**Background**

A consumer toy brand is planning an indoor play set: a radio-controlled carrier truck and a palm-size quadcopter that takes off from it, follows it and recharges on its deck. The truck and transmitter are designed elsewhere. This brief covers the quadcopter, for children from eight. A contract maker of small moulded electronic toys will build it.

**Goals**

- 100,000 a year.
- Flies for 0.07 hours (4.2 minutes) on a charge; electrical rating 3.7 V, 7.77 W.
- Recharges within 45 minutes.
- Holds its own height between 0.5 and 1 m, and follows the truck's 940 nm infrared beacon.
- Obeys the 2.4 GHz transmitter at 20 m.
- A child can see which end is the front, and can change a propeller by hand.
- Drifting against a wall at 0.3 m/s doesn't stop a rotor. A blocked rotor is switched off.
- Survives a 1 m fall, whichever way up it lands.

**Constraints**

- At most 120 x 120 x 40 mm and 30 g.
- The truck's deck is flat. Its two sprung charging contacts are 6 mm apart, one at the centre of the parked drone and one toward its nose. They touch 2.5 mm above the deck and supply 5 V.
- It must also charge from a 5 V lead with a 2.0 x 0.6 mm DC plug.
- The battery can be reached only with a tool. EN 71-1 and EN IEC 62115 apply.
- Factory cost at most 7 US dollars, without truck and transmitter.
- The maker's moulds fill sections down to 0.7 mm in its most fluid plastics and 1 mm in its stiffest ones; edges may taper thinner.
- Assembly is by hand on one bench line, with at most 15 hand-soldered joints on loose wires.

---

**What four minutes in the air costs**

The flight time sets nearly everything else. At 3.7 V, 7.77 W is 2.1 A, so 4.2 minutes takes about 150 mAh. A pouch cell of that capacity weighs 4.6 g and measures 25 x 17 x 6.5 mm with its protection board. I set the design mass at 24 g, which makes 6 g, or 0.059 N, for each of four rotors.

A 48 mm propeller sweeps 1,810 mm². The ideal hover power is thrust times induced speed: 0.059 N x 3.7 m/s = 0.22 W. Small moulded blades may reach 45% of the ideal, so I count on 0.48 W at the shaft. At an estimated 15,400 rpm (1,613 rad/s) that is 0.30 mN·m.

A 6 x 15 mm coreless brushed motor is rated at just that, at 0.5 A, and stalls at 1 mN·m. Four motors and 60 mA of electronics draw 2.06 A. Brushless motors would last longer, but each needs a three-phase driver, and the cost aim rules that out.

The 120 mm limit would admit propellers of about 54 mm. For the same thrust the torque grows with diameter, to 0.34 mN·m, which is over the motor's rating. At 40 mm the same lift takes 1.44 times the speed, about 22,000 rpm, which is louder and wears the brushes sooner. So 48 mm it is, driven directly, with the motor's own bushes carrying the thrust.

The motors stand on a 72 mm diagonal. Neighbouring axes are 50.9 mm apart, and the tips pass 2.9 mm from each other. Diagonal pairs turn alike.

For climbs the controller limits each motor to 0.9 A. That gives 0.54 mN·m and, by estimate, 43 g of lift in all. The total of 3.66 A is nominally within the cell's 3.75 A (25 x 0.15 Ah). A 2.5% error in measuring the motor currents would use up that margin, so the shunts' tolerance has to be worked out before release. The same current measurement reveals a blocked rotor.

**The board is the frame**

The usual layout is a small board in the body, with moulded arms and eight motor wires laid along them. A board for the body alone would be about 34 x 22 mm. An X-shaped board that reaches under the motors needs a 61 mm square of panel, five times the area. I accept that, because it removes the wire routing on a hand-assembly line and puts glass epoxy in the arms. It is 0.8 mm thick, with four layers so that the narrow arms can carry motor current on planes. The arms narrow from about 6 to 3.8 mm and end in 10 mm discs.

Two ABS shells clamp the board. Below each arm the lower shell has a solid keel, 5.0 mm wide and 2.8 mm deep near the body, and 4.0 by 1.9 mm near the motor. In a fall on its back the motor is pushed toward the feet, and there only board and keel resist. A 1 m fall brings 0.024 x 9.81 x 1 = 0.24 J.

**Holding a motor that has to be soldered first**

Motor tubes moulded into a shell would save four pieces, but the leads could then be soldered only after the shell was on. Instead each motor sits in its own PA6 pod. Four crush ribs on a 5.8 mm circle grip the 6.0 mm can. The can stands on the board, and a strap 0.2 mm above it traps it.

Two 0.98 mm pegs press the pod into 0.9 mm holes in the board. The upper shell's arm presses on a tongue on the pod by 0.04 mm, and a latch on the lower shell springs 0.31 mm over a barb on the outer side. The motor leads drop through a 2 mm hole, loop inside the foot and come back up to pads under the board. They are short, and no shell carries a wire. Eight motor joints and three cell joints make 11 loose-wire joints.

**Guards and blades**

A full ring would add mass and would run into the neighbouring rotor's space. Only the outside meets a wall, so each guard is an 81 degree hoop on two struts. It snaps onto the pod's neck. The hoop's outer edge lies 4.8 mm beyond the blade tip.

The struts are only 1.1 mm wide where they run out under the blades. I estimate that the hoop gives 1.35 mm per newton, or 740 N/m. Drifting at 0.3 m/s, the 24 g drone then bends one guard by 0.3 x √(0.024/740) = 1.7 mm. At 1 m/s it would be 5.7 mm, and the wall reaches the blades.

The propellers are to be a clear amorphous nylon (the model still lists PA6), which this maker should be able to mould at 0.7 mm, like PA6; a stiffer plastic at 1 mm would make heavier blades. Three flats on a 0.76 mm circle grip the 0.8 mm shaft, so fingers can pull the propeller off. The front pair is orange and the rear pair pale blue. Each hand needs one tool, which runs both colours.

**Seeing the floor and the truck**

An infrared emitter and a phototransistor look down from the belly, 15.4 mm apart. Black sleeves shut them in up to 0.1 mm below the board, so that light can't pass straight across. Four more phototransistors look out along the diagonals, 34 degrees below level, to find the beacon. They stand on the board, and the lower shell passes over them by slots that are open at the top.

Two gold-plated brass pins hang from the board through the belly. They end 2.5 mm above the floor, where the deck's contacts are. The DC socket sits under the board at the tail, with the slide switch above it. The charger gives 257 mA, which is 35 minutes for 150 mAh before the final taper.

**Processes, and closing it up**

At 100,000 a year all plastic pieces are injection moulded, with walls of mostly 0.7 to 1.2 mm, drafted nearly everywhere. Latches and notches are shaped so that the two mould halves shut on each other. Only the lamp window in the nose needs a slide. The pins are cold headed and the foam pads die cut. Motors, cell, switch, socket, sensors and screws are bought.

Assembly starts with the soldered and tested board. The motors go into their pods, the pods into the board, and the leads are soldered. Two foam pads carry the cell 2.5 mm above the board, and its leads are the last soldering. The upper shell goes on from above. The lower shell, with its sleeves cemented in, comes from below until the latches catch, and four 1.4 x 6 mm screws pass through the board into the upper shell. The canopy is cemented on, and guards and propellers follow.

For repair, the four screws free the upper shell, which lifts off the cell once the propellers are turned square to the arms. The latches then free the lower shell.

**Check against the brief**

- Size: met, 108.3 x 108.3 x 34.5 mm over the guards, of 120 x 120 x 40 mm.
- Mass: met at the 24 g design figure. With walls and blades this thick it may reach an estimated 26.7 g, still under 30 g.
- Flight time and 7.77 W: met on paper at 24 g, with 4.3 minutes and no reserve. At 26.7 g both are missed: the motors hover above their rated torque, at 0.56 A each, which makes 2.29 A in all, 8.5 W and just under 4 minutes. This is the tightest point of the design. Before release the moulded pieces must lose 2.7 g to bring it back to 24 g; where has to be worked out, since their walls are already near the moulding limits, and the model doesn't have it yet. If they can't, the buyer must say whether 8.5 W and just under 4 minutes will do.
- Lift: 1.8 times the weight on a full cell at 24 g. On a nearly flat cell I estimate 32 g, only 1.2 times a 26.7 g drone. To be tested.
- Recharge in 45 minutes: to be tested, because of the taper.
- Height hold, following and 20 m reach: to be tested. Dark floors will return little infrared light.
- Front visible: met, by colour. Propeller change by hand: grip to be tested.
- Wall at 0.3 m/s: to be tested. The guard fends off a brush, not a crash; after that the blocked-rotor cut-off has to act, also to be tested.
- 1 m fall: to be tested, above all on the back.
- Blades under EN 71-1: not shown. They run open except behind the hoops, and a test of what they do to a finger must settle whether the guards have to reach further.
- Deck contacts and DC plug: met. The pins stand at the centre and 6 mm toward the nose, and end 2.5 mm up; the socket is made for a 2.0 x 0.6 mm plug.
- Battery behind a tool: the screws see to that only while the canopy holds, since cement alone keeps it over a 19 x 13.6 mm opening above the cell. That joint is to be tested by pull and by fall; if it parts, the canopy needs a fastening that takes a tool. Touching the battery is to be tested under EN 71-1 and EN IEC 62115. The upper shell's own wall closes both cheeks, because openings there would let a thin point reach the pouch, but the nose window and the switch's slot have still to be probed. Behind closed cheeks the cell may run warmer, so its temperature in flight and on charge is to be tested.
- Moulding limits: narrowly missed by the blades, whose edges taper to 0.5 mm. Their 0.7 mm is measured upright; square to the pitched surface it is 0.67 mm, so they must grow by 0.03 mm. Whether the clear nylon flows as well as PA6 is to be tested. The pods miss the limits too: their necks are just under the limit, at 0.66 mm, and the bend of each pod's strap is only 0.57 mm thick. Before release the necks must grow by 0.05 mm all round, to 0.71 mm, and the guards' collars with them, and the bends to 0.7 mm. How the pod's shoulder then runs into the wall that carries the barb has to be worked out, and the model doesn't have these changes yet. The ABS walls of 0.8 to 1 mm lie between the two limits, and are to be tested.
- Loose-wire joints: met, 11 of 15.
- Cost: not costed; pieces and assembly have to be priced against the 7 dollars before release. Brushed motors, direct drive, identical pods and guards, and shared propeller tools serve it; the large four-layer board works against it.

design.py (build123d, millimetres) builds the pieces and their assembly, and ends with product, the parts list, where each made piece names the folder of its shop programs. Its other words: bodies: what moves as one, the first standing still; joins: how the copies of a body hold; joints: a tree, each at 0 in the pose drawn; stops: copies that meet at the end of a range; cables: drawn only; order: each copy with the way it comes from, and how far; show: about six seconds of the product at work; yearly: how many are made in a year; spec: the ratings, loads, sizes and flows of such a product; drives: what moves each axis; balances: it walks, flies, swims or balances; tolerances: datums, sizes and fits that matter, by piece. Part 1 of 2:

FILE: design.py
"""Palm-size toy quadcopter. The X-shaped flight board is the frame; two shells and four pods clamp it. Nose toward -x."""
from functools import cache
from math import atan2, degrees, radians, sin, tan

from build123d import *


# Layout. On an arm, x runs from the drone's centre outward; on a pod or guard, x runs outward from the motor's axis.
ARM = 36
ROTORS = {"front left": (225, 1), "front right": (135, -1), "rear right": (45, 1), "rear left": (315, -1)}  # arm's angle, hand (1: anticlockwise from above)
BOARD_Z, BOARD_T = 11.6, 0.8
DECK = BOARD_Z + BOARD_T
WALL = 1.0
DRAFT, SHUT = 1, 3  # degrees: on walls, and where steel shuts on steel
PLAY, MARGIN, TIGHT = 0.1, 0.2, 0.04  # a side: where a piece is located, where it must clear, and where it presses
UP = (Align.CENTER, Align.CENTER, Align.MIN)

# Body in plan: z, nose, front corner, root of the cheek, edge of the cheek, rear corner, tail
RIM = (19.2, (16.6, 9.7), (9.0, 10.5), (7.0, 12.3), (16.4, 9.7), 17.4)
SEAM_Z, SEAM_STEP = 23.4, (-14.2, 1.1)  # the canopy's seam steps down at the nose: where, and how far
UPPER_ROWS = [(DECK, *RIM),
              (17.6, 18.4, (16.1, 9.6), (8.9, 10.4), (7.0, 12.0), (15.9, 9.6), 16.9),
              (20.7, 17.4, (15.8, 9.5), (8.7, 10.2), (6.4, 10.9), (15.4, 9.5), 16.4),
              (SEAM_Z, 16.2, (15.2, 8.1), (6.4, 9.0), (5.4, 9.5), (14.0, 8.2), 15.2),
              (25.4, 14.4, (13.6, 7.3), (5.8, 8.3), (4.8, 8.7), (12.9, 7.5), 14.0)]
UPPER_WALLS = [(0, 0.9), (0, 0.9), (0, 0.9), (0, 1.1)]  # each row's rise and inset inside
LOWER_ROWS = [(BOARD_Z, *RIM),
              (10.2, 18.4, (16.0, 9.5), (8.9, 10.3), (6.9, 12.2), (16.3, 9.5), 17.3),
              (8.0, 15.6, (13.7, 8.6), (8.7, 9.9), (6.8, 11.9), (15.2, 8.8), 16.9),
              (6.4, 13.6, (12.2, 7.2), (7.6, 8.8), (2.8, 11.7), (13.2, 7.4), 14.8),
              (3.6, 9.6, (8.6, 4.8), (5.4, 5.4), (1.8, 6.6), (8.8, 4.8), 9.8)]  # the belly's plan
LOWER_WALLS = [(0, 1.0), (0.3, 1.0), (0.5, 1.0), (0.7, 0.9), (1.1, 0.4)]  # the same
BELLY_GATE_X, BELLY_GATE_D, BELLY_GATE_DEEP = 4, 2.4, 0.7  # the dimple where the sprue is cut off

# Canopy
CROWN_Z, CROWN_ALONG, CROWN_ACROSS = 25.1, 210, 110
ROOF, BAY = 1.2, (19, 13.6)  # with an opening over the cell
CANOPY_RIB = 0.8  # how far its two ribs reach into that opening
GATE_AT, GATE_RELIEF = (12, 3), (2.2, 0.5)  # the upper shell's gate, and its relief in the canopy
EYE, EYE_Z = (2.0, 1.0), 13.9  # lamp window in the nose
BROW = (-17.8, 18.2)  # the ledge above it

# Arms: x, half width, top of the upper shell
ARM_ROWS = [(10, 3.4, 20.3), (16, 2.9, 18.8), (21, 2.5, 17.3), (27, 2.1, 16.0), (32, 2.0, 15.6)]
ARM_END = 30.7
DIMPLE_X, DIMPLE_D, DIMPLE_Z = 26, 1.2, 15.8
KEEL_ROWS = [(20, 3.0, 7.4), (24, 2.5, 8.8), (28, 2.1, 9.4), (32.5, 2.0, 9.7)]  # the same, bottom of the lower shell
HOOD_PLAN = ((10, 4.3), (22.3, 3.0))  # x, half width
SHOULDER_Z = (17.4, 13.8)  # top of the hood's upper half at both ends
HOOD_TIP, HOOD_BROW, HOOD_HEEL, HOOD_R = (19.2, 3.1), (22.1, 7.4), (10, 10.6), 0.9
LENS_AT, LENS_D, LENS_L = 0.7, 1.8, 2.6  # share of the way from tip to brow
LENS_TILT = degrees(atan2(HOOD_BROW[0] - HOOD_TIP[0], HOOD_BROW[1] - HOOD_TIP[1]))
LENS_SLOT_X = 22.9  # the slot down which the lens passes as the lower shell goes on
RECEIVER, RECEIVER_X, RECEIVER_LEG, RECEIVER_HOLE = (2.2, 3.2, 1.0), 18.4, 0.4, 0.7  # T-3/4 package, and where its legs stand in the board

# Screws
SCREW_X, SCREW_D, SCREW_L, SCREW_Z, SCREW_HEAD = 14.9, 1.4, 6, 10.4, (2.7, 1.15)
PILOT_D, PILOT_L, BOSS_D, CLEAR_D, WELL_D = 1.1, 4.6, 3.0, 1.8, 3.1

# Motor, size 615
MOTOR_D, MOTOR_L, SHAFT_D, SHAFT_L = 6, 15, 0.8, 5
MOTOR_TOP = DECK + MOTOR_L
LEAD_HOLE, LEAD_EXIT, LEAD_PAD, LEAD_LOOP_Z = 2.0, 0.3, 3.3, 7

# Pod
POD_R, BELLY, SHOULDER = 5.1, (4.9, 16), (4.5, 19.5)
NECK_R, NECK_Z = 3.75, (20.3, 25.6)  # its top lies inside the guard's collar
MOUTH_W, MOUTH_Z = 4.2, 24.4  # the neck is lower between the collar's ends
KEY_W, KEY_R = 3.1, 4.3  # a web there, on which a guard that is turned round stops short
SEAT_D, LEDGE_Z = MOTOR_D + PLAY, 19.2
GRIP_D, GRIP_Z, GRIP_RIB, GRIPS = MOTOR_D - 0.2, 21.6, 0.6, 4  # crush ribs that hold the motor
STRAP_W, CAP_R, CAP_Z, CAP_T, CAP_HOLE = 2.6, 2.6, MOTOR_TOP + MARGIN, 0.7, 2.4
RIB_AT, RIB_D = (-4.2, 2.4), 1.6
NOTCH_Z = 17.4
TONGUE = (27.6, 1.6, 1.4)  # reach along the arm, width, height
POD_PEG_R, POD_PEG_ANGLES, POD_PEG_HOLE, POD_PEG_TIP = 3.6, (125, -125), 0.9, (0.6, 0.7)  # pressed into the board; their tips centre the cup
POD_PEG_BAND = (-0.04, 0.05)  # under and over their diameter as drawn
BARB_W, BARB_Z, BARB_R, BARB_SLOPE = 2.4, 14.8, 5.55, 15  # behind the latch, which snaps over its sloping top with MARGIN to spare

# Cup, foot and latch under each pod
CUP = ((4.9, 9), (4.4, 6.5))
FOOT = ((4.2, 6.5), (4.0, 4.6), (3.5, 2.6), (2.7, 1.0), (1.5, 0))
FOOT_INSIDE = ((3.2, 6.2), (2.6, 3.1), (1.5, 1.1))
LEG_W, LEGS = 2.0, 3
LATCH_R, LATCH_T, LATCH_W, LATCH_Z = 5.2, 0.9, 5.4, (11.0, 16.0)
LATCH_FLAT = 4.7  # the legs' inner edges are cut back to here, so that they bend as flat strips

# Guard
COLLAR_R, COLLAR_Z, COLLAR_POST = (3.85, 4.6), (23.2, 26.1), (-3.85, 2.4)
COLLAR_RIB, COLLAR_RIB_ANGLES = 0.8, (50, -50, 128, -128)  # ribs in the bore that grip the neck
TAB_W, TAB_Z, TAB_R = 2.9, 17.6, 1.4
TAB_BARB, TAB_SLOPE, TAB_WEDGE = 0.45, 32, 0.02  # the barb inside each tab, the slope by which it lets go, and the tab's grip in its notch
STRUT_ANGLE, STRUT_W, STRUT_Z, KNEE_X, KNEE_R = 35, 1.1, (24.0, 24.7), 25.7, 2.2
ROOT_R, FLARE_R = 1.3, 0.6  # each strut blends into the collar and into the hoop
HOOP_R, HOOP_W, HOOP_T, HOOP_Z, HOOP_ANGLE = 27.7, 2.2, 1.1, 33.9, 81

PROP_R, BLADE_Z = 24, 30.6
HUB_D, HUB_Z = 4.2, (28.7, 34.4)
PROP_BORE, PROP_GRIP = SHAFT_D + 0.1, SHAFT_D - 0.04  # the bore, and the circle between its three crush flats
BLADE_PLAN = [(0.7, 1.8), (4, 2.5), (8, 3.3), (12, 4.1), (16, 4.4), (20, 3.9), (22.8, 2.4)]  # radius, half chord
BLADE_ROWS = [(0.5, 2.4, 31, 1.4), (6.5, 3.4, 23, 0.85), (12.5, 4.5, 16.5, 0.7), (18.5, 4.7, 13.5, 0.7), (24.5, 3.6, 12, 0.7)]  # radius, half width, blade angle, thickness
BLADE_EDGE, CAMBER = 0.5, 0.07

# Inside
CELL, CELL_X, CELL_R, CELL_END = (25, 17, 6.5), -0.9, 2, 2  # size 651723, and 2 mm more for its protection board
CELL_PLAY, CELL_STOP_Z = 0.7, 18  # to the rib at each end; the flanks stand 0.5 off, and the roof 0.8 for swelling
PAD, PAD_R, PAD_X = (3, 8, 2.5), 0.5, (-9.6, 10.4)
CELL_Z = DECK + PAD[2]
CELL_LEADS = ((-15.2, -6.4, 0.8), (-15.9, -2.6, 0.8), (-15.9, -4.5, 0.4))  # place and wire: plus, minus, thermistor
MOTOR_WIRE = 0.5
SENSOR_Y, SENSOR_BOSS, BAFFLE_D, BAFFLE_Z = 7.7, (7.1, 4.4, 7.4), 5.2, 3.3  # boss: across, bottom, top
BAFFLE_FLANGE, BAFFLE_HOOD = (6.1, 0.9), 4.1  # the hood rises from the flange to the board
LAMP_D, LAMP_FLANGE, LAMP_L, LAMP_PITCH, LAMP_HOLE = 3, (3.8, 1), 5.2, 2.54, 0.8  # T-1 package
LAMP_Z, LEG_END = SENSOR_BOSS[2] + BAFFLE_FLANGE[1] + 0.3, DECK + 0.5
PIN_X, PIN_D, PIN_TIP, PIN_HEAD, PIN_EDGES = (0, -6), 1.3, 2.5, (2.3, 0.6), (0.45, 0.25)
SOCKET, SOCKET_X, PLUG = (6.4, 4.4, 3.0), 16.9, (2.1, 0.6, 5.4)  # for a DC plug 2.0 x 0.6
SWITCH, SWITCH_X, KNOB, SLIDER_W, SWITCH_TRAVEL = (2.6, 6.7, 1.4), 15.4, (2.5, 1.3, 0.9), 3, 1.5  # land pattern PCM12
SWITCH_PEG, SWITCH_PEG_AT, SWITCH_HOLE = (0.75, 0.5), (-1.27, 1.5), 0.9
BOARD_INSET, ROUTER_R = WALL + MARGIN, 0.7


def on_arm(angle, x=0, z=0):
    return Rot(0, 0, angle) * Pos(x, 0, z)


ARMS = [on_arm(angle) for angle, _ in ROTORS.values()]
PODS = [on_arm(angle, ARM) for angle, _ in ROTORS.values()]
POD_PEGS = [on_arm(angle, POD_PEG_R) for angle in POD_PEG_ANGLES]
LENS = Pos(*(Vector(HOOD_TIP[0], 0, HOOD_TIP[1]) * (1 - LENS_AT) + Vector(HOOD_BROW[0], 0, HOOD_BROW[1]) * LENS_AT)) * Rot(0, 90 + LENS_TILT, 0)  # z looks out of the hood


def slope(angle):
    return tan(radians(angle))


def both_sides(half):
    """A closed outline from its half on +y."""
    return [*half, *((x, -y) for x, y in reversed(half))]


def plan(nose, front, root, cheek, rear, tail, inset=0.0):
    """The body seen from above: a round nose and tail, and a cheek on each flank."""
    half = [(-front[0] + inset * 0.8, front[1] - inset), (-root[0] + inset * 0.4, root[1] - inset), (-cheek[0] + inset * 0.4, cheek[1] - inset),
            (cheek[0] - inset * 0.4, cheek[1] - inset), (root[0] - inset * 0.4, root[1] - inset), (rear[0] - inset * 0.9, rear[1] - inset)]
    other = [(x, -y) for x, y in reversed(half)]
    with BuildSketch() as outline:
        with BuildLine():
            Polyline(*half)
            ThreePointArc(half[-1], (tail - inset, 0), other[0])
            Polyline(*other)
            ThreePointArc(other[-1], (inset - nose, 0), half[0])
        make_face()
    return outline.sketch


def hull(rows, walls=None):
    """The faceted body through its rows; with walls, the room inside it."""
    with BuildPart() as body:
        loft([Pos(0, 0, z + rise) * plan(*row, inset) for (z, *row), (rise, inset) in zip(rows, walls or [(0, 0)] * len(rows))], ruled=True)
    return body.part


def side_prism(points, half_width):
    """An outline in x and z, as wide as given to both sides."""
    with BuildPart() as prism:
        with BuildSketch(Plane.XZ):
            Polygon(*points, align=None)
        extrude(amount=half_width, both=True)
    return prism.part


def tapered(x, y, length, width, z0, z1, angle):
    """A block that narrows from z0 toward z1."""
    with BuildPart() as block:
        with BuildSketch(Plane.XY.offset(z0)):
            with Locations((x, y)):
                Rectangle(length, width)
        extrude(amount=z1 - z0)
        draft(block.faces().filter_by(Plane.XY, reverse=True), Plane((0, 0, z0), z_dir=(0, 0, z1 - z0)), angle)
    return block.part


def turned(points):
    """An outline in radius and z, turned about z."""
    with BuildPart() as body:
        with BuildSketch(Plane.XZ):
            Polygon(*points, align=None)
        revolve(axis=Axis.Z)
    return body.part


def above_seam(drop=0.0, reach=20):
    x, z, step = SEAM_STEP[0] + drop / 2, SEAM_Z - drop, SEAM_STEP[1]
    return side_prism([(-ARM, z - step), (x - 0.7, z - step), (x, z), (ARM, z), (ARM, z + reach), (-ARM, z + reach)], ARM)


def brow(inset=0.0):
    """A shallow scoop across the nose."""
    x, z = BROW[0] + inset, BROW[1] - inset
    return side_prism([(x - 2, z - 1), (x, z), (x + 0.2, SEAM_Z), (x - 2, SEAM_Z)], RIM[1][1])


def upper_arm(hollow=False):
    """The ridged arm, which sweeps down from the body to the pod; or the channel inside it."""
    with BuildPart() as arm:
        for x, half, top in ARM_ROWS:
            high = top - DECK
            with BuildSketch(Plane.YZ.offset(x)):
                with BuildLine():
                    if hollow:
                        side = [(half - 0.9, DECK - 1), (half - 1.12, DECK + 0.5 * high - 0.5), (0.62 * half - 0.8, top - 1.15)]
                        Polyline(*side, *((-y, z) for y, z in reversed(side)), close=True)
                    else:
                        side = [(0.6 * half, top - 0.45), (0.68 * half, DECK + 0.74 * high), (half - 0.12, DECK + 0.54 * high), (half, DECK)]
                        Polyline(*side, *((-y, z) for y, z in reversed(side)))
                        ThreePointArc((-side[0][0], side[0][1]), (0, top), side[0])
                make_face()
        loft()
        split(bisect_by=Plane.YZ.offset(TONGUE[0] - 2.2 if hollow else ARM_END), keep=Keep.BOTTOM)
    return arm.part


def hood_plan(inset=0.0):
    (x0, half0), (x1, half1) = HOOD_PLAN
    with BuildSketch() as outline:
        Polygon(*reversed(both_sides([(x0, half0 - inset), (x1 - inset, half1 - inset)])), align=None)
    return outline.sketch


def shoulder():
    """The hood's upper half, astride the arm's root."""
    (x0, half), (x1, _) = HOOD_PLAN
    with BuildPart() as block:
        extrude(Pos(0, 0, DECK) * hood_plan(), amount=SHOULDER_Z[0] - DECK, taper=2)
        add(side_prism([(x0, DECK), (x1, DECK), (x1, SHOULDER_Z[1]), (x0, SHOULDER_Z[0])], half + 1), mode=Mode.INTERSECT)
    return block.part


@cache
def upper_skin():
    with BuildPart() as skin:
        add(hull(UPPER_ROWS[:4]))
        add(above_seam(), mode=Mode.SUBTRACT)
        with Locations(*ARMS):
            add(upper_arm())
            add(shoulder())
        add(brow(), mode=Mode.SUBTRACT)
        # the cell's bay; the cheeks stay closed, so that no point reaches the cell through them
        add(tapered(0, 0, *BAY, SEAM_Z + 1, SEAM_Z - 2, DRAFT), mode=Mode.SUBTRACT)
        with Locations(*[arm * Pos(DIMPLE_X, 0, DIMPLE_Z) for arm in ARMS]):
            Cylinder(DIMPLE_D / 2, 1, align=UP, mode=Mode.SUBTRACT)
    return skin.part


def cell_stop():
    """A rib at each end of the cell, with a lead-in at its foot."""
    face, low = CELL[0] / 2 + CELL_PLAY, CELL_STOP_Z
    with BuildPart() as rib:
        add(tapered(face + 2, 0, 8, WALL + 0.15, SEAM_Z, low, DRAFT))
        add(side_prism([(face - 0.1, SEAM_Z), (face, low + 1.2), (face + 0.7, low), (face + 5, low), (face + 5, SEAM_Z)], WALL), mode=Mode.INTERSECT)
    return rib.part


@cache
def upper_room():
    with BuildPart() as channels:
        with Locations(*ARMS):
            add(upper_arm(hollow=True))
        # the flank stays solid where the screws go in
        add(tapered(0, 0, 2 * ARM, 2 * SCREW_X * sin(radians(45)) + 2 * SCREW_D, SEAM_Z, DECK - 2, DRAFT / 2), mode=Mode.SUBTRACT)
    with BuildPart() as room:
        add(hull([(DECK - 1, *RIM), *UPPER_ROWS[1:4]], UPPER_WALLS))
        add(above_seam(ROOF), mode=Mode.SUBTRACT)
        add(brow(WALL), mode=Mode.SUBTRACT)
        with Locations(Pos(CELL_X, 0), Pos(CELL_X, 0) * Rot(0, 0, 180)):
            add(cell_stop(), mode=Mode.SUBTRACT)
        add(channels.part)
        # a boss round each screw, which runs up into the leaning flank
        with Locations(*[arm * Pos(SCREW_X, 0, DECK - 2) for arm in ARMS]):
            Cone(BOSS_D / 2 - 0.1, BOSS_D / 2 + 0.02, SEAM_Z - DECK + 2, align=UP, mode=Mode.SUBTRACT)
        with Locations(*ARMS):
            # the arm's tip presses on the pod's tongue; its root clears the receiver's solder joints
            add(tapered(TONGUE[0] + 1.6, 0, 4.8, TONGUE[1] + 0.5, DECK - 1, DECK + TONGUE[2] - TIGHT, SHUT))
            add(tapered(RECEIVER_X, 0, 2.2, LAMP_PITCH + 1.8, DECK - 1, LEG_END + 0.4, SHUT))
        with Locations(*[arm * Pos(SCREW_X, 0, DECK - 1) for arm in ARMS]):
            Cylinder(PILOT_D / 2, PILOT_L + 1, align=UP)
        add(tapered(RIM[-1], 0, 3.4, KNOB[1] + SWITCH_TRAVEL + 0.9, DECK - 1, DECK + SWITCH[2] + MARGIN, SHUT))
    return room.part


def eye(reach=3.0):
    """The lamp window in the nose."""
    with BuildPart() as window:
        with BuildSketch(Plane.YZ.offset(-RIM[0] + 2)):
            with Locations((0, EYE_Z)):
                RectangleRounded(*EYE, 0.2)
        extrude(amount=-reach, taper=-DRAFT)
    return window.part


def make_upper_shell():
    with BuildPart() as shell:
        add(upper_skin())
        add(upper_room(), mode=Mode.SUBTRACT)
        add(eye(), mode=Mode.SUBTRACT)
    return shell.part


def crown(drop=0.0):
    """All that lies under the canopy's doubly curved top."""
    top, half = CROWN_Z - drop, RIM[3][1]
    edge = top - half ** 2 / (2 * CROWN_ACROSS)
    with BuildPart() as dome:
        with BuildSketch(Plane.YZ):
            with BuildLine():
                ThreePointArc((-half, edge), (0, top), (half, edge))
                Polyline((half, edge), (half, DECK), (-half, DECK), (-half, edge))
            make_face()
        revolve(axis=Axis((0, 0, top - CROWN_ALONG), (0, 1, 0)), revolution_arc=12)
    return dome.part.rotate(Axis((0, 0, top - CROWN_ALONG), (0, 1, 0)), -6)


def make_canopy():
    with BuildPart() as hollow:
        add(tapered(0, 0, BAY[0] - 2 * WALL - 0.3, BAY[1], SEAM_Z - 1, CROWN_Z, 10))
        add(crown(WALL + 0.1), mode=Mode.INTERSECT)
    with BuildPart() as canopy:
        add(hull(UPPER_ROWS[2:]))
        add(above_seam(), mode=Mode.INTERSECT)
        add(crown(), mode=Mode.INTERSECT)
        add(hollow.part, mode=Mode.SUBTRACT)
        for end in (1, -1):
            add(tapered(end * (BAY[0] / 2 - WALL / 2 - 0.25), 0, WALL + 0.1, BAY[1] - 0.3, SEAM_Z, SEAM_Z - CANOPY_RIB, 5))
        with Locations((*GATE_AT, SEAM_Z)):
            Cone(GATE_RELIEF[0] / 2, GATE_RELIEF[0] / 2 - 0.1, GATE_RELIEF[1], align=UP, mode=Mode.SUBTRACT)
    return canopy.part


def board_outline(gap=0.0):
    """The flight board: the body's plan and four arms, each ending in a disc under its motor. Its cut edge lies just behind the mouldings'."""
    grow = gap - PLAY
    with BuildSketch() as outline:
        add(plan(*RIM, BOARD_INSET - gap))
        with Locations(*ARMS):
            Polygon(*reversed(both_sides([(x, half + grow) for x, half, _ in ARM_ROWS])), align=None)
        with Locations(*PODS):
            Circle(POD_R + grow)
        # the router leaves the inside corners round
        offset(amount=ROUTER_R - gap)
        offset(amount=gap - ROUTER_R)
    return outline.sketch


def hood(inset=0.0):
    """The wedge under each arm's root that shades a beacon receiver; with an inset, its room."""
    (x0, _), (x1, _) = HOOD_PLAN
    top = BOARD_Z + 2
    with BuildPart() as wedge:
        with BuildSketch(Plane.XZ) as side:
            Polygon(HOOD_HEEL, HOOD_TIP, HOOD_BROW, (x1, BOARD_Z), (x1, top), (x0, top), align=None)
            if inset:
                offset(amount=-inset, kind=Kind.INTERSECTION)
            fillet(side.vertices().sort_by(Axis.Y)[0], HOOD_R - inset / 2)
        extrude(amount=5, both=True)
        extrude(Pos(0, 0, BOARD_Z + inset) * hood_plan(inset), amount=-BOARD_Z, taper=SHUT, mode=Mode.INTERSECT)
    return wedge.part


def hood_room():
    """It is no wider than the receiver needs: the hood's flanks carry the keel."""
    with BuildPart() as room:
        add(hood(WALL))
        add(tapered(RECEIVER_X, 0, HOOD_PLAN[1][0], RECEIVER[1] + 1, DECK, HOOD_TIP[1], 2), mode=Mode.INTERSECT)
    return room.part


def keel():
    """The lower shell's arm. It is solid: with the board it alone bears a push down on the pod."""
    with BuildPart() as arm:
        for x, half, bottom in KEEL_ROWS:
            with BuildSketch(Plane.YZ.offset(x)):
                side = [(half, BOARD_Z), (half - 0.1, bottom + 0.4), (half - 0.5, bottom)]
                Polygon(*((-y, z) for y, z in side), *reversed(side), align=None)
        loft()
    return arm.part


def foot():
    """A cup on three legs that meet at the floor."""
    top = FOOT[0][1]
    with BuildPart() as legs:
        with PolarLocations(0, LEGS):
            add(tapered(POD_R / 2 - MARGIN, 0, POD_R, LEG_W + 0.1, top, -1, DRAFT))
    with BuildPart() as cage:
        with BuildSketch(Plane.XZ.rotated((0, 0, 180 / LEGS))):
            with BuildLine():
                Spline(*FOOT)
                Polyline(FOOT[-1], (0, 0), (0, top), FOOT[0])
            make_face()
        revolve(axis=Axis.Z)
        add(legs.part, mode=Mode.INTERSECT)
    with BuildPart() as cup:
        with BuildSketch(Plane.XZ):
            with BuildLine():
                Spline((POD_R, BOARD_Z), *CUP)
                Polyline(CUP[1], (0, top), (0, BOARD_Z), (POD_R, BOARD_Z))
            make_face()
        revolve(axis=Axis.Z)
        add(cage.part)
    return cup.part


def foot_room():
    return turned([(0, BOARD_Z + 0.5), (POD_R - WALL + 0.03, BOARD_Z + 0.5), (CUP[0][0] - WALL, CUP[0][1]), *FOOT_INSIDE, (0, FOOT_INSIDE[-1][1])])


def barb_top(x):
    return BARB_Z + (BARB_R - x) * slope(BARB_SLOPE)


def latch_window():
    inner, outer, low = LATCH_R - 1.2, LATCH_R + 2.2, LATCH_Z[0] - 1.2
    with BuildPart() as window:
        add(side_prism([(inner, low), (outer, low), (outer - 0.3, barb_top(outer - 0.3) + MARGIN), (inner, barb_top(inner) + MARGIN)], LATCH_W))
        add(tapered(LATCH_R, 0, POD_R, BARB_W + 1, low, LATCH_Z[1], SHUT), mode=Mode.INTERSECT)
    return window.part


def latch():
    """The loop that springs over the pod's barb."""
    low, high = LATCH_Z
    out = LATCH_R + LATCH_T
    with BuildPart() as loop:
        add(turned([(POD_R - 0.5, low - 0.9), (out - 0.06, low), (out + 0.03, BOARD_Z), (out, high), (LATCH_R + 0.2, high), (LATCH_R + 0.04, high - 0.4), (LATCH_R, BOARD_Z), (POD_R - 0.5, BOARD_Z)]))
        with BuildSketch(Plane.YZ) as front:
            Polygon((-LATCH_W / 2 + 0.1, low - 1.2), (LATCH_W / 2 - 0.1, low - 1.2), (LATCH_W / 2, BOARD_Z), (LATCH_W / 2 - 0.15, high), (-LATCH_W / 2 + 0.15, high), (-LATCH_W / 2, BOARD_Z), align=None)
            fillet(front.vertices().group_by(Axis.Y)[-1], 0.6)
        extrude(amount=out + 1, mode=Mode.INTERSECT)
        add(latch_window(), mode=Mode.SUBTRACT)
        add(side_prism([(0, BOARD_Z), (LATCH_FLAT, BOARD_Z), (LATCH_FLAT + 0.05, high), (0, high)], LATCH_W), mode=Mode.SUBTRACT)
    return loop.part


def lens_slot():
    """Open at the top, so that the lower shell passes over the receiver, which stands on the board."""
    width, inner = LENS_D + 2 * PLAY, RECEIVER_X + 1
    with BuildPart() as slot:
        with BuildSketch(Plane.XY.offset(HOOD_TIP[1])):
            with Locations(((inner + LENS_SLOT_X) / 2 - 0.5, 0)):
                RectangleRounded(LENS_SLOT_X - inner + 1, width, 0.9)
        extrude(amount=DECK - HOOD_TIP[1], taper=-DRAFT / 2)
        split(bisect_by=Plane(LENS * Pos(width / 2, 0) * Rot(0, -90, 0)))
    return slot.part


def socket_notch():
    return tapered(SOCKET_X, 0, 4.4, SOCKET[1] + 1, DECK + 1, BOARD_Z - SOCKET[2] - MARGIN, SHUT)


@cache
def lower_skin():
    across, bottom, _ = SENSOR_BOSS
    with BuildPart() as skin:
        add(hull(LOWER_ROWS))
        with Locations(*ARMS):
            add(hood())
            add(keel())
        with Locations(*PODS):
            add(foot())
        with Locations((0, SENSOR_Y, bottom), (0, -SENSOR_Y, bottom)):
            Cone(across / 2 - 0.05, across / 2 + 0.05, 4, align=UP)
        with Locations((0, SENSOR_Y, bottom - 1), (0, -SENSOR_Y, bottom - 1)):
            Cone(BAFFLE_D / 2 + 0.4, BAFFLE_D / 2 + 0.3, 1, align=UP, mode=Mode.SUBTRACT)
        # screw wells
        with Locations(*[arm * Pos(SCREW_X, 0) for arm in ARMS]):
            Cone(WELL_D / 2 + 0.12, WELL_D / 2, SCREW_Z, align=UP, mode=Mode.SUBTRACT)
    return skin.part


@cache
def lower_room():
    across, bottom, top = SENSOR_BOSS
    belly = LOWER_ROWS[-1][0]
    with BuildPart() as room:
        add(hull([(BOARD_Z + 0.5, *RIM), *LOWER_ROWS[1:]], LOWER_WALLS))
        with Locations(*ARMS):
            add(hood_room())
        with Locations(*PODS):
            add(foot_room())
        # bosses round the screw wells, joined to both walls of the hood
        with BuildSketch(Plane.XY.offset(DECK + 1)):
            with Locations(*[arm * Pos(SCREW_X, 0) for arm in ARMS]):
                RectangleRounded(WELL_D + 1.8, 2 * HOOD_PLAN[0][1] - 1.2, 2.2)
        extrude(amount=-DECK, taper=-DRAFT / 2, mode=Mode.SUBTRACT)
        with Locations(*[arm * Pos(SCREW_X, 0, SCREW_Z) for arm in ARMS]):
            Cylinder(CLEAR_D / 2, 2, align=UP)
        # seats of the baffles, and guides of the charge pins
        with Locations((0, SENSOR_Y, belly), (0, -SENSOR_Y, belly)):
            Cone(across / 2, across / 2 - 0.08, top - belly, align=UP, mode=Mode.SUBTRACT)
        with Locations((0, SENSOR_Y, bottom), (0, -SENSOR_Y, bottom)):
            Cone(BAFFLE_D / 2 + 0.02, BAFFLE_D / 2 + 0.07, top - bottom, align=UP)
        with Locations(*[(x, 0, belly) for x in PIN_X]):
            Cone(PIN_D / 2 + MARGIN, PIN_D / 2 + 0.6, WALL + 0.3, align=UP)
        add(socket_notch())
        # the wall is raised behind the gate
        with Locations((BELLY_GATE_X, 0, belly + WALL)):
            Cone(BELLY_GATE_D, BELLY_GATE_D / 4, BELLY_GATE_DEEP, align=UP, mode=Mode.SUBTRACT)
    return room.part


@cache
def make_lower_shell():
    with BuildPart() as shell:
        add(lower_skin())
        # a lip round the board, which ends just short of the upper shell
        with BuildSketch(Plane.XY.offset(BOARD_Z)):
            add(plan(*RIM))
            with Locations(*ARMS):
                add(hood_plan())
            add(board_outline(MARGIN), mode=Mode.SUBTRACT)
        extrude(amount=BOARD_T - MARGIN)
        with Locations(*PODS):
            add(latch())
        add(lower_room(), mode=Mode.SUBTRACT)
        with Locations(*ARMS):
            add(lens_slot(), mode=Mode.SUBTRACT)
        with Locations((BELLY_GATE_X, 0, LOWER_ROWS[-1][0])):
            Cone(BELLY_GATE_D / 2, 0, BELLY_GATE_DEEP, align=UP, mode=Mode.SUBTRACT)
    return shell.part


def tab_half(z):
    """Half the width of the guard's tab, which narrows downward."""
    return TAB_W / 2 + (z - (COLLAR_Z[0] + TAB_Z) / 2) * slope(SHUT)


def neck_r(z):
    """The neck has no draft where the guard's collar grips it."""
    return NECK_R - (min(z, COLLAR_Z[0]) - NECK_Z[0]) * slope(DRAFT / 2)


def pod_openings():
    """What the pod leaves open: the motor's top beside the strap, the mouth, and a notch in which each of the guard's tabs wedges."""
    top, rim = CAP_Z + CAP_T + 1, NECK_Z[0] + 0.5
    with BuildPart() as notches:
        add(tapered(0, 0, 2 * (tab_half(rim) - TAB_WEDGE), 3 * POD_R, rim, NOTCH_Z, SHUT))
        add(turned([(0, NOTCH_Z), (NECK_R + 0.11, NOTCH_Z), (NECK_R + 0.02, LEDGE_Z), (NECK_R, NECK_Z[0]), (NECK_R + 0.1, top), (0, top)]), mode=Mode.SUBTRACT)
    with BuildPart() as mouth:
        add(turned([(SEAT_D / 2 - 0.05, MOUTH_Z), (POD_R, MOUTH_Z), (POD_R, top), (CAP_R + 0.1, top)]))
        add(tapered(-POD_R / 2 - 1, 0, POD_R, MOUTH_W + 0.5, top, MOUTH_Z, SHUT), mode=Mode.INTERSECT)
    with BuildPart() as openings:
        add(turned([(GRIP_D / 2 - 0.02, NECK_Z[1]), (POD_R, NECK_Z[1]), (POD_R, top), (CAP_R - 0.1, top)]))
        add(tapered(0, 0, STRAP_W + 0.2, 3 * POD_R, NECK_Z[1], top, 2.2), mode=Mode.SUBTRACT)
        add(mouth.part)
        add(notches.part)
    return openings.part


@cache
def pod_room():
    seat = SEAT_D / 2
    with BuildPart() as room:
        add(turned([(0, DECK - 1), (POD_R - 0.87, DECK - 1), (BELLY[0] - 0.85, BELLY[1]), (NECK_R + 0.04, LEDGE_Z), (seat + 0.2, LEDGE_Z), (seat + 0.05, LEDGE_Z + 0.4),
                    (seat - 0.01, NECK_Z[1]), (seat - 0.03, CAP_Z), (CAP_HOLE / 2, CAP_Z), (CAP_HOLE / 2, CAP_Z + CAP_T), (0, CAP_Z + CAP_T)]))
        # the crush ribs rise out of the bore on a long lead-in
        with PolarLocations((GRIP_D + GRIP_RIB) / 2, GRIPS, start_angle=45):
            add(turned([(0, LEDGE_Z + 0.5), (0.05, LEDGE_Z + 0.5), (GRIP_RIB / 2, GRIP_Z), (GRIP_RIB / 2, NECK_Z[1]), (0, NECK_Z[1])]), mode=Mode.SUBTRACT)
        # two ribs guide the motor and carry the pegs
        with BuildSketch(Plane.XY.offset(DECK - 1)):
            with Locations(*[peg * Pos(0.6, 0) for peg in POD_PEGS]):
                SlotCenterToCenter(1, POD_PEG_HOLE + 0.3)
        extrude(amount=LEDGE_Z - DECK + 1, taper=-0.6, mode=Mode.SUBTRACT)
    return room.part


@cache
def make_motor_pod():
    top, root = CAP_Z + CAP_T, POD_R - 0.5
    with BuildPart() as key:
        add(turned([(0, LEDGE_Z), (KEY_R + 0.1, LEDGE_Z), (KEY_R, MOUTH_Z), (0, MOUTH_Z)]))
        add(tapered(-POD_R / 2, 0, POD_R, KEY_W + 0.2, LEDGE_Z, MOUTH_Z, DRAFT), mode=Mode.INTERSECT)
    with BuildPart() as barb:
        add(turned([(root, DECK), (POD_R - 0.1, DECK), (BARB_R, BARB_Z - 0.4), (BARB_R, LATCH_Z[1]), (root, LATCH_Z[1])]))
        add(side_prism([(0, DECK), (2 * POD_R, DECK), (2 * POD_R, barb_top(2 * POD_R)), (0, barb_top(0))], BARB_W / 2), mode=Mode.INTERSECT)
    with BuildPart() as pod:
        with BuildSketch(Plane.XZ) as side:
            with BuildLine():
                Spline((POD_R, DECK), BELLY, SHOULDER)
                Polyline(SHOULDER, *((neck_r(z), z) for z in (NECK_Z[0], COLLAR_Z[0], NECK_Z[1])), (NECK_R - 0.12, top), (0, top), (0, DECK), (POD_R, DECK))
            make_face()
            fillet(side.vertices().group_by(Axis.Y)[-1].sort_by(Axis.X)[-1], 0.9)
        revolve(axis=Axis.Z)
        # ribs on both sides of the arm, on which the guard's collar ends
        with BuildSketch(Plane.XY.offset(DECK)):
            with Locations(*[Pos(RIB_AT[0], way * RIB_AT[1]) * Rot(0, 0, -way * 15) * Pos(0.8, 0) for way in (1, -1)]):
                SlotCenterToCenter(1.6, RIB_D + 0.2)
        extrude(amount=COLLAR_Z[0] - DECK, taper=0.7)
        add(key.part)
        # the tongue that the upper shell's arm holds down, and the barb for the latch
        reach = ARM - TONGUE[0]
        add(tapered(-reach / 2, 0, reach, TONGUE[1] + 0.1, DECK, DECK + TONGUE[2], SHUT))
        add(barb.part)
        add(pod_room(), mode=Mode.SUBTRACT)
        add(pod_openings(), mode=Mode.SUBTRACT)
        r, (tip, reach) = POD_PEG_HOLE / 2 + TIGHT, POD_PEG_TIP
        with Locations(*POD_PEGS):
            add(turned([(0, BOARD_Z - reach), (tip / 2, BOARD_Z - reach), (r, BOARD_Z + PLAY), (r, DECK), (0, DECK)]))
    return pod.part


def strut_top():
    """The upper and inner face of a strut, from the collar to the hoop."""
    inner = HOOP_R - HOOP_W / 2
    with BuildLine() as line:
        FilletPolyline((COLLAR_R[0] + 0.3, COLLAR_Z[1]), (KNEE_X, COLLAR_Z[1]), (inner, HOOP_Z), radius=KNEE_R)
    return line.line


def strut():
    inner, root, deep = HOOP_R - HOOP_W / 2, COLLAR_R[0] + 0.3, COLLAR_Z[1] - STRUT_Z[1]
    with BuildPart() as bar:
        with BuildSketch(Plane.XZ):
            with BuildLine():
                add(strut_top())
                FilletPolyline((root, STRUT_Z[0]), (KNEE_X + deep - 0.1, STRUT_Z[1]), (inner + deep, HOOP_Z), radius=KNEE_R + deep)
                Line((root, STRUT_Z[0]), (root, COLLAR_Z[1]))
                Line((inner, HOOP_Z), (inner + deep, HOOP_Z))
            make_face()
        extrude(amount=STRUT_W, both=True)
        add(tapered(HOOP_R / 2, 0, 2 * HOOP_R, STRUT_W + 0.2, HOOP_Z, STRUT_Z[0] - 1, 0.7), mode=Mode.INTERSECT)
        # it blends into the collar
        with BuildSketch(Plane.XY.offset(STRUT_Z[0] + 0.15)) as blend:
            Circle(COLLAR_R[1] - 0.08)
            Rectangle(COLLAR_R[1] + 2 * ROOT_R, STRUT_W - 0.1, align=(Align.MIN, Align.CENTER))
            fillet([v for v in blend.vertices() if 0 < v.X < COLLAR_R[1]], ROOT_R)
            Circle(root, mode=Mode.SUBTRACT)
            Rectangle(HOOP_R, 3 * ROOT_R, align=(Align.MIN, Align.CENTER), mode=Mode.INTERSECT)
        extrude(amount=COLLAR_Z[1] - STRUT_Z[0] - 0.15)
        # and into the hoop
        under = HOOP_Z - HOOP_T / 2
        with BuildSketch(Plane.YZ.offset(inner + 0.25)):
            with Locations((0, under - FLARE_R / 2 + 0.15)):
                Rectangle(STRUT_W + 1.6 * FLARE_R, FLARE_R + 0.3)
            with GridLocations(STRUT_W + 2 * FLARE_R, 0, 2, 1), Locations((0, under - FLARE_R)):
                Circle(FLARE_R, mode=Mode.SUBTRACT)
        extrude(amount=deep - 0.45)
    return bar.part


def collar_side():
    """The collar seen from the side: a band, and a tab that narrows downward."""
    low, top = COLLAR_Z
    root, tip = tab_half(low), tab_half(TAB_Z)
    with BuildPart() as prism:
        with BuildSketch(Plane.XZ) as side:
            Polygon((-POD_R, top), (-POD_R, low), (-root, low), (-tip, TAB_Z), (tip, TAB_Z), (root, low), (POD_R, low), (POD_R, top), align=None)
            fillet([v for v in side.vertices() if abs(v.Y - low) < 0.01 and abs(v.X) < TAB_W], TAB_R)
        extrude(amount=POD_R, both=True)
    return prism.part


def collar_bore():
    """The inside of collar and tab, in radius and z, from the top to the barb's crest. The barb's slope bears on the pod's ledge and draws the collar down on its ribs."""
    ledge, face = NECK_R + 0.02, COLLAR_R[0] - 0.06
    root = LEDGE_Z + (face - ledge + TIGHT) / slope(TAB_SLOPE)
    return [(COLLAR_R[0], COLLAR_Z[1]), (face, root), (ledge - TAB_BARB, root - (face - ledge + TAB_BARB) / slope(TAB_SLOPE))]


@cache
def make_guard():
    (bore, outer), (low, top) = COLLAR_R, COLLAR_Z
    crest, catch = collar_bore()[-1]
    with BuildPart() as guard:
        # the collar with its two tabs, each with a barb that springs into the pod
        add(turned([*collar_bore(), (crest, catch - 0.15), (bore, TAB_Z), (outer - 0.1, TAB_Z), (outer, top)]))
        add(collar_side(), mode=Mode.INTERSECT)
        with Locations((-POD_R, 0, low)):
            Box(POD_R, 2 * COLLAR_POST[1], top - low, align=UP, mode=Mode.SUBTRACT)
        with Locations(*[(COLLAR_POST[0], way * COLLAR_POST[1], low) for way in (1, -1)]):
            Cylinder(0.7, top - low, align=UP)
        with Locations(*[on_arm(angle, neck_r(low) - TIGHT + COLLAR_RIB / 2) for angle in COLLAR_RIB_ANGLES]):
            add(turned([(0, low), (COLLAR_RIB / 4, low), (COLLAR_RIB / 2, low + 0.4), (COLLAR_RIB / 2, top), (0, top)]))
        with Locations(Rot(0, 0, STRUT_ANGLE), Rot(0, 0, -STRUT_ANGLE)):
            add(strut())
        with BuildPart() as hoop:
            with BuildSketch(Plane.XY.offset(HOOP_Z)):
                SlotArc(Edge.make_circle(HOOP_R, start_angle=-HOOP_ANGLE / 2, end_angle=HOOP_ANGLE / 2), HOOP_W)
            extrude(amount=HOOP_T / 2, both=True)
            fillet(hoop.faces().filter_by(Plane.XY).edges(), 0.45)
    return guard.part


def blade_line(row, hand, lift=0.0):
    """One edge, middle and other edge of the blade's section, from -y to +y; lift 1 is its upper face, -1 its lower."""
    _, half, angle, thick = row
    rise, arch = hand * half * slope(angle), CAMBER * half
    return [(-half, BLADE_Z - rise - arch / 2 + lift * BLADE_EDGE / 2), (0, BLADE_Z + arch / 2 + lift * thick / 2), (half, BLADE_Z + rise - arch / 2 + lift * BLADE_EDGE / 2)]


def propeller(hand):
    """Two twisted, cambered blades on a domed hub; hand 1 lifts when it turns anticlockwise."""
    low, top = HUB_Z
    r = HUB_D / 2
    with BuildPart() as blade:
        for row in BLADE_ROWS:
            upper, lower = blade_line(row, hand, 1), blade_line(row, hand, -1)
            with BuildSketch(Plane.YZ.offset(row[0])):
                with BuildLine():
                    ThreePointArc(*upper)
                    Line(upper[2], lower[2])
                    ThreePointArc(*reversed(lower))
                    Line(lower[0], upper[0])
                make_face()
        loft()
        with BuildSketch(Plane.XY.offset(low - 1)):
            with BuildLine():
                edge = Spline(*BLADE_PLAN, (PROP_R, 0), *((x, -y) for x, y in reversed(BLADE_PLAN)))
                Line(edge @ 1, edge @ 0)
            make_face()
        extrude(amount=top - low, dir=(0, 0, 1), mode=Mode.INTERSECT)
    with BuildPart() as prop:
        with BuildSketch(Plane.XZ):
            with BuildLine():
                Polyline((0, top), (0, low + 0.7), (PROP_BORE / 2 + 0.25, low), (r - 0.05, low), (r, BLADE_Z), (r - 0.05, top - r + 0.05))
                RadiusArc((r - 0.05, top - r + 0.05), (0, top), -r + 0.05)
            make_face()
        revolve(axis=Axis.Z)
        with PolarLocations(0, 2):
            add(blade.part)
        with BuildSketch(Plane.XY.offset(low)):
            Circle(PROP_BORE / 2)
            RegularPolygon(PROP_GRIP / 2, 3, major_radius=False, mode=Mode.INTERSECT)
        extrude(amount=MOTOR_TOP + SHAFT_L - low, mode=Mode.SUBTRACT)
    return prop.part


def make_propeller_ccw():
    return propeller(1)


def make_propeller_cw():
    return propeller(-1)


def make_sensor_baffle():
    """A black sleeve that shuts a lamp of the height sensor in up to the board, so that the two can't see each other."""
    seat, top = SENSOR_BOSS[2] - BAFFLE_Z, BOARD_Z - PLAY - BAFFLE_Z
    r, bore, (flange, thick) = BAFFLE_D / 2, LAMP_D / 2 + 0.15, BAFFLE_FLANGE
    with BuildPart() as baffle:
        with BuildSketch(Plane.XZ):
            Polygon((bore - 0.05, 0), (r - 0.25, 0), (r - 0.07, 0.2), (r - 0.03, seat), (flange / 2, seat), (flange / 2 - 0.04, top), (BAFFLE_HOOD / 2 + 0.3, top),
                    (BAFFLE_HOOD / 2 + 0.03, top - 0.3), (BAFFLE_HOOD / 2, seat + thick), (bore, seat + thick - 0.4), align=None)
        revolve(axis=Axis.Z)
    return baffle.part


def make_charge_pin():
    """It hangs by its head in the board; its tip meets a spring on the truck's deck."""
    with BuildPart() as pin:
        Cylinder(PIN_HEAD[0] / 2, PIN_HEAD[1], align=UP)
        with Locations((0, 0, PIN_TIP - DECK)):
            Cylinder(PIN_D / 2, DECK - PIN_TIP, align=UP)
        fillet(pin.faces().sort_by(Axis.Z)[0].edges(), PIN_EDGES[0])
        fillet(pin.faces().sort_by(Axis.Z)[-1].edges(), PIN_EDGES[1])
    return pin.part


def make_cell_pad():
    with BuildPart() as pad:
        with BuildSketch():
            RectangleRounded(*PAD[:2], PAD_R)
        extrude(amount=PAD[2])
    return pad.part


def board_holes():
    """Place and diameter of each hole that a piece or a lead passes through."""
    return {"screws": [(arm * Pos(SCREW_X, 0), CLEAR_D) for arm in ARMS],
            "leads": [(pod, LEAD_HOLE) for pod in PODS],
            "pegs": [(pod * peg, POD_PEG_HOLE) for pod in PODS for peg in POD_PEGS],
            "pins": [(Pos(x, 0), PIN_D + 0.2) for x in PIN_X],
            "lamps": [(Pos(x * LAMP_PITCH / 2, y * SENSOR_Y), LAMP_HOLE) for y in (1, -1) for x in (-1, 1)],
            "switch": [(Pos(SWITCH_X + SWITCH_PEG_AT[0], side * SWITCH_PEG_AT[1]), SWITCH_HOLE) for side in (1, -1)],
            "cell": [(Pos(x, y), wire + PLAY) for x, y, wire in CELL_LEADS],
            "receivers": [(arm * Pos(RECEIVER_X, side * LAMP_PITCH / 2), RECEIVER_HOLE) for arm in ARMS for side in (1, -1)]}


def make_flight_board():
    with BuildPart() as board:
        extrude(board_outline(), amount=BOARD_T, dir=(0, 0, 1))
        for place, diameter in sum(board_holes().values(), []):
            with Locations(place):
                Hole(diameter / 2)
    return board.part


def make_motor():
    """The can with its end cap, its bushes and the magnet that stands inside the winding."""
    r, bore = MOTOR_D / 2, SHAFT_D / 2 + 0.02
    return turned([(0, 0), (r - 0.3, 0), (r, 0.3), (r, MOTOR_L - 0.3), (r - 0.3, MOTOR_L), (1, MOTOR_L), (1, MOTOR_L + 0.5), (bore, MOTOR_L + 0.5), (bore, 3.3), (2, 3.3),
                   (2, MOTOR_L - 0.8), (r - 0.3, MOTOR_L - 0.8), (r - 0.3, 1.8), (bore, 1.8), (bore, 0.8), (0, 0.8)])


def make_motor_rotor():
    """The shaft with its commutator disc and bell-shaped winding."""
    r, top = SHAFT_D / 2, MOTOR_L + SHAFT_L
    return turned([(0, 0.82), (r, 0.82), (r, 2.3), (2.55, 2.3), (2.55, MOTOR_L - 1.4), (2.15, MOTOR_L - 1.4), (2.15, 3.2), (r, 3.2), (r, top - 0.15), (r - 0.15, top), (0, top)])


def make_cell():
    """A pouch, with its protection board and thermistor taped to the end from which the leads leave."""
    length, width, thick = CELL
    with BuildPart() as cell:
        with BuildSketch(Plane.YZ.offset(CELL_END - length / 2)):
            with Locations((0, thick / 2)):
                RectangleRounded(width, thick, CELL_R)
        extrude(amount=length - CELL_END)
        with BuildSketch(Plane.YZ.offset(-length / 2)):
            with Locations((0, thick / 2)):
                RectangleRounded(width - 1, thick - 1, CELL_R / 2)
        extrude(amount=CELL_END)
    return cell.part


def make_switch():
    length, width, high = SWITCH
    with BuildPart() as case:
        with Locations((-length / 2, 0)):
            Box(length, width, high, align=UP)
        with Locations((-length / 2, 0, 0.2)):
            Box(length - 0.8, SLIDER_W + SWITCH_TRAVEL, high - 0.4, align=UP, mode=Mode.SUBTRACT)
        with Locations((0, 0, 0.2)):
            Box(1, KNOB[1] + SWITCH_TRAVEL + 0.2, high - 0.4, align=UP, mode=Mode.SUBTRACT)
        with Locations(*[(SWITCH_PEG_AT[0], side * SWITCH_PEG_AT[1], -SWITCH_PEG[1]) for side in (1, -1)]):
            Cylinder(SWITCH_PEG[0] / 2, SWITCH_PEG[1], align=UP)
    return case.part


def make_switch_knob():
    length, _, high = SWITCH
    with BuildPart() as knob:
        with Locations((-length / 2, 0, high / 2)):
            Box(length - 0.9, SLIDER_W, KNOB[2])
        with Locations((KNOB[0] / 2 - 0.5, 0, high / 2)):
            Box(KNOB[0] + 1, *KNOB[1:])
    return knob.part


def make_socket():
    length, _, high = SOCKET
    bore, pin, deep = PLUG
    with BuildPart() as socket:
        with Locations((-length / 2, 0, -high / 2)):
            Box(*SOCKET)
        with BuildSketch(Plane.YZ):
            with Locations((0, -high / 2)):
                Circle(bore / 2)
                Circle(pin / 2, mode=Mode.SUBTRACT)
        extrude(amount=-deep, mode=Mode.SUBTRACT)
    return socket.part


def make_lamp():
    """A T-1 emitter or phototransistor that looks down; z = 0 is the face of its flange."""
    with BuildPart() as lamp:
        with Locations((0, 0, LAMP_FLANGE[1] - LAMP_L)):
            Cylinder(LAMP_D / 2, LAMP_L, align=UP)
        fillet(lamp.faces().sort_by(Axis.Z)[0].edges(), LAMP_D / 2 - 0.1)
        Cylinder(LAMP_FLANGE[0] / 2, LAMP_FLANGE[1], align=UP)
        with GridLocations(LAMP_PITCH, 0, 2, 1):
            Cylinder(LAMP_HOLE / 2 - 0.1, LEG_END - LAMP_Z, align=UP)
    return lamp.part


def make_receiver():
    """A phototransistor whose legs are formed so that it looks out of the hood; drawn as it stands on an arm."""
    seat = LENS * Pos(0, 0, -WALL - MARGIN)
    back = (seat * Pos(0, 0, -RECEIVER[2])).position
    knee = (RECEIVER_X, back.Z + (back.X - RECEIVER_X) * slope(LENS_TILT))
    with BuildPart() as receiver:
        with Locations(seat):
            Cylinder(LENS_D / 2, LENS_L, align=UP)
        fillet(receiver.faces().filter_by(GeomType.PLANE).sort_by(Axis.X)[-1].edges(), LENS_D / 3)
        with Locations(seat * Pos(0, 0, -RECEIVER[2])):
            Box(*RECEIVER, align=UP)
        for side in (1, -1):
            with BuildSketch(Plane.XZ.offset(side * LAMP_PITCH / 2)):
                with BuildLine():
                    FilletPolyline((seat.position.X - 0.3, seat.position.Z + 0.3 * slope(LENS_TILT)), knee, (RECEIVER_X, LEG_END), radius=0.6)
                trace(line_width=RECEIVER_LEG)
            extrude(amount=RECEIVER_LEG / 2, both=True)
    return receiver.part


def make_screw():
    """Pan head, cross recess, thread-forming."""
    r, (head, high) = SCREW_D / 2, SCREW_HEAD
    with BuildPart() as screw:
        add(turned([(0, -SCREW_L), (0.15, -SCREW_L), (r, 1.1 - SCREW_L), (r, 0), (head / 2, 0), (head / 2, high - 0.5), (head / 2 - 0.4, high), (0, high)]))
        with Locations(Pos(0, 0, high), Pos(0, 0, high) * Rot(0, 0, 90)):
            Box(1.5, 0.35, 1.4, mode=Mode.SUBTRACT)
    return screw.part

LAMPS = [Pos(0, way * SENSOR_Y, LAMP_Z) for way in (1, -1)]

if __name__ == "__main__":
    pod, guard, ccw, cw = make_motor_pod(), make_guard(), make_propeller_ccw(), make_propeller_cw()
    motor, rotor, lamp = make_motor(), make_motor_rotor(), make_lamp()
    baffle, pin, pad, receiver, screw = make_sensor_baffle(), make_charge_pin(), make_cell_pad(), make_receiver(), make_screw()
    motors = [place * Pos(0, 0, DECK) for place in PODS]
    assembly = Compound(children=[
        Pos(0, 0, BOARD_Z) * make_flight_board(),  # Flight board-1
        Pos() * make_upper_shell(),  # Upper shell-1
        Pos() * make_canopy(),  # Canopy-1
        Pos() * make_lower_shell(),  # Lower shell-1
        *[place * pod for place in PODS],  # Motor pod
        *[place * guard for place in PODS],  # Guard
        *[place * motor for place in motors[::2]],  # Motor CCW
        *[place * rotor for place in motors[::2]],  # Motor CCW rotor
        *[place * motor for place in motors[1::2]],  # Motor CW
        *[place * rotor for place in motors[1::2]],  # Motor CW rotor
        PODS[0] * ccw,  # Front propeller CCW-1
        PODS[1] * cw,  # Front propeller CW-1
        PODS[2] * ccw,  # Rear propeller CCW-1
        PODS[3] * cw,  # Rear propeller CW-1
        Pos(CELL_X, 0, CELL_Z) * make_cell(),  # Battery cell-1
        *[Pos(x, 0, DECK) * pad for x in PAD_X],  # Cell pad
        Pos(SWITCH_X, 0, DECK) * make_switch(),  # Power switch-1
        Pos(SWITCH_X, -SWITCH_TRAVEL / 2, DECK) * make_switch_knob(),  # Power switch knob-1
        Pos(SOCKET_X, 0, BOARD_Z) * make_socket(),  # Charge socket-1
        *[Pos(x, 0, DECK) * pin for x in PIN_X],  # Charge pin
        LAMPS[0] * lamp,  # Height emitter-1
        LAMPS[1] * lamp,  # Height sensor-1
        *[Pos(0, way * SENSOR_Y, BAFFLE_Z) * baffle for way in (1, -1)],  # Sensor baffle
        *[arm * receiver for arm in ARMS],  # Beacon receiver
        *[arm * Pos(SCREW_X, 0, SCREW_Z) * Rot(180, 0, 0) * screw for arm in ARMS],  # Shell screw
    ])


def point(place, x=0.0, y=0.0, z=0.0):
    return [round(v, 3) for v in (place * Pos(x, y, z)).position]


def way(place, x=0.0, y=0.0, z=0.0):
    return [round(v, 3) for v in (place * Pos(x, y, z)).position - place.position]


def copies(name, count):
    return [f"{name}-{k + 1}" for k in range(count)]


def motor_lead(pod, side, colour):
    """Down through the board, round in the foot, and up to its pad on the board's underside."""
    bend = (LEAD_PAD - LEAD_EXIT) / 2
    z = LEAD_LOOP_Z + bend
    return {"d": MOTOR_WIRE, "finish": f"{colour} plastic", "through": [
        ["frame", point(pod, 0, side * LEAD_EXIT, DECK), DOWN], ["frame", point(pod, 0, side * LEAD_EXIT, z), DOWN],
        ["frame", point(pod, 0, side * (LEAD_EXIT + bend), LEAD_LOOP_Z), way(pod, 0, side)],
        ["frame", point(pod, 0, side * LEAD_PAD, z), RISE], ["frame", point(pod, 0, side * LEAD_PAD, BOARD_Z), RISE]]}


def cell_lead(x, y, wire, colour):
    """It fans out from the cell's end, and bends down into its hole."""
    start = Vector(CELL_X - CELL[0] / 2, 0.7 * y, CELL_Z + CELL[2] / 2)
    reach = Vector(x, y, start.Z) - start
    return {"d": wire, "finish": f"{colour} plastic", "through": [
        ["frame", point(Pos(start)), point(Pos(reach.normalized()))], ["frame", point(Pos(x, y, start.Z - reach.length)), DOWN], ["frame", [x, y, DECK], DOWN]]}


RISE, DOWN = [0, 0, 1], [0, 0, -1]
MOTORS = ["Motor CCW-1", "Motor CW-1", "Motor CCW-2", "Motor CW-2"]
SHAFTS = ["Motor CCW rotor-1", "Motor CW rotor-1", "Motor CCW rotor-2", "Motor CW rotor-2"]
PROPELLERS = ["Front propeller CCW-1", "Front propeller CW-1", "Rear propeller CCW-1", "Rear propeller CW-1"]
MOTOR = "coreless DC motor 615, 3.7 V 2 W, 50000 rpm, "
BLUE, ORANGE, ICE = "#4a8cf5 plastic", "clear #ff7a0a plastic", "clear #9db4f5 plastic"
SLIDE_SWITCH = "slide switch SPDT MSK-12C02, 2.5 mm knob, 12 V 50 mA"


def spin(turns):
    return {f"{name} rotor": 360 * turns * hand for name, (_, hand) in ROTORS.items()}


product = {
    "name": "Toy mini quadcopter drone",
    "yearly": 100000,
    "pieces": {
        "Flight board": {"folder": "flight_board", "material": "FR4", "finish": "#6b6e72 plastic"},
        "Upper shell": {"folder": "upper_shell", "material": "ABS", "finish": "#d9dde6 plastic"},
        "Canopy": {"folder": "canopy", "material": "ABS", "finish": "#1c1c1e plastic"},
        "Lower shell": {"folder": "lower_shell", "material": "ABS", "finish": BLUE},
        "Motor pod": {"folder": "motor_pod", "material": "PA6", "finish": BLUE},
        "Guard": {"folder": "guard", "material": "PA6", "finish": "#535353 plastic"},
        "Front propeller CCW": {"folder": "propeller_ccw", "material": "PA6", "finish": ORANGE},
        "Front propeller CW": {"folder": "propeller_cw", "material": "PA6", "finish": ORANGE},
        "Rear propeller CCW": {"folder": "propeller_ccw", "material": "PA6", "finish": ICE},
        "Rear propeller CW": {"folder": "propeller_cw", "material": "PA6", "finish": ICE},
        "Sensor baffle": {"folder": "sensor_baffle", "material": "ABS", "finish": "black plastic"},
        "Charge pin": {"folder": "charge_pin", "material": "brass C260", "finish": "gold"},
        "Cell pad": {"folder": "cell_pad", "material": "foam", "finish": "white foam"},
        "Motor CCW": {"bought": MOTOR + "anticlockwise", "material": "steel", "finish": "chrome", "grams": 1.6},
        "Motor CCW rotor": {"bought": MOTOR + "anticlockwise", "material": "steel", "finish": "steel", "grams": 0.3},
        "Motor CW": {"bought": MOTOR + "clockwise", "material": "steel", "finish": "chrome", "grams": 1.6},
        "Motor CW rotor": {"bought": MOTOR + "clockwise", "material": "steel", "finish": "steel", "grams": 0.3},
        "Battery cell": {"bought": "lithium polymer battery 651723, 3.7 V 0.15 Ah 25C, charge 2C, with protection board and 10k NTC thermistor", "finish": "aluminium", "grams": 4.6},
        "Power switch": {"bought": SLIDE_SWITCH, "finish": "steel", "grams": 0.08},
        "Power switch knob": {"bought": SLIDE_SWITCH, "finish": "black plastic", "grams": 0.02},
        "Charge socket": {"bought": "DC socket 2.0 x 0.6, surface mount, 5 V 0.5 A", "finish": "black plastic", "grams": 0.15},
        "Height emitter": {"bought": "infrared LED T-1, 940 nm, 100 mA", "finish": "clear", "grams": 0.1},
        "Height sensor": {"bought": "infrared phototransistor T-1, 940 nm, daylight filter", "finish": "black plastic", "grams": 0.1},
        "Beacon receiver": {"bought": "infrared phototransistor T-3/4, 940 nm, daylight filter, formed legs", "finish": "#8c8c8c plastic", "grams": 0.03},
        "Shell screw": {"bought": f"TAPPING {SCREW_D}x{SCREW_L}"},
    },
    "bodies": {"frame": ["Flight board-1"], **{f"{name} rotor": [shaft, propeller] for name, shaft, propeller in zip(ROTORS, SHAFTS, PROPELLERS)}, "switch knob": ["Power switch knob-1"]},
    "joins": [
        *[[motor, pod, "press"] for motor, pod in zip(MOTORS, copies("Motor pod", 4))],
        *[[propeller, shaft, "press"] for propeller, shaft in zip(PROPELLERS, SHAFTS)],
        *[[pod, "Flight board-1", "press"] for pod in copies("Motor pod", 4)],
        *[[guard, pod, "snap"] for guard, pod in zip(copies("Guard", 4), copies("Motor pod", 4))],
        *[["Lower shell-1", pod, "snap"] for pod in copies("Motor pod", 4)],
        ["Canopy-1", "Upper shell-1", "glue"],
        *[[pad, other, "glue"] for pad in copies("Cell pad", 2) for other in ("Flight board-1", "Battery cell-1")],  # self-adhesive on both faces
        *[[part, "Lower shell-1", "glue"] for part in copies("Sensor baffle", 2)],
        *[[part, "Flight board-1", "solder"] for part in ["Power switch-1", "Charge socket-1", "Height emitter-1", "Height sensor-1", *copies("Charge pin", 2), *copies("Beacon receiver", 4)]],
    ],
    "joints": [
        *[{"name": f"{name} rotor", "type": "hinge", "on": "frame", "moves": f"{name} rotor", "at": point(pod, z=MOTOR_TOP), "axis": RISE} for name, pod in zip(ROTORS, PODS)],
        {"name": "power", "type": "slide", "on": "frame", "moves": "switch knob", "at": [SWITCH_X, 0, DECK + SWITCH[2] / 2], "axis": [0, 1, 0], "range": [0, SWITCH_TRAVEL]},
    ],
    "stops": [{"joint": "power", "at": end, "between": ["Power switch knob-1", "Power switch-1"]} for end in (0, SWITCH_TRAVEL)],
    # Direct drive: 0.3 mN m at 0.5 A, 1 mN m stalled. That torque lifts 24 g at 15,400 rpm, for 4.3 minutes. In a short climb the propellers
    # hold the motors to 20,600 rpm at the limit of 0.9 A (43 g of lift), and to 17,900 rpm (32 g) when a nearly flat cell has sagged to 3 V.
    "drives": [{"joint": f"{name} rotor", "by": [motor, shaft], "rated": 0.0003, "peak": 0.001, "speed": 126000, "brake": False} for name, motor, shaft in zip(ROTORS, MOTORS, SHAFTS)],
    "balances": True,
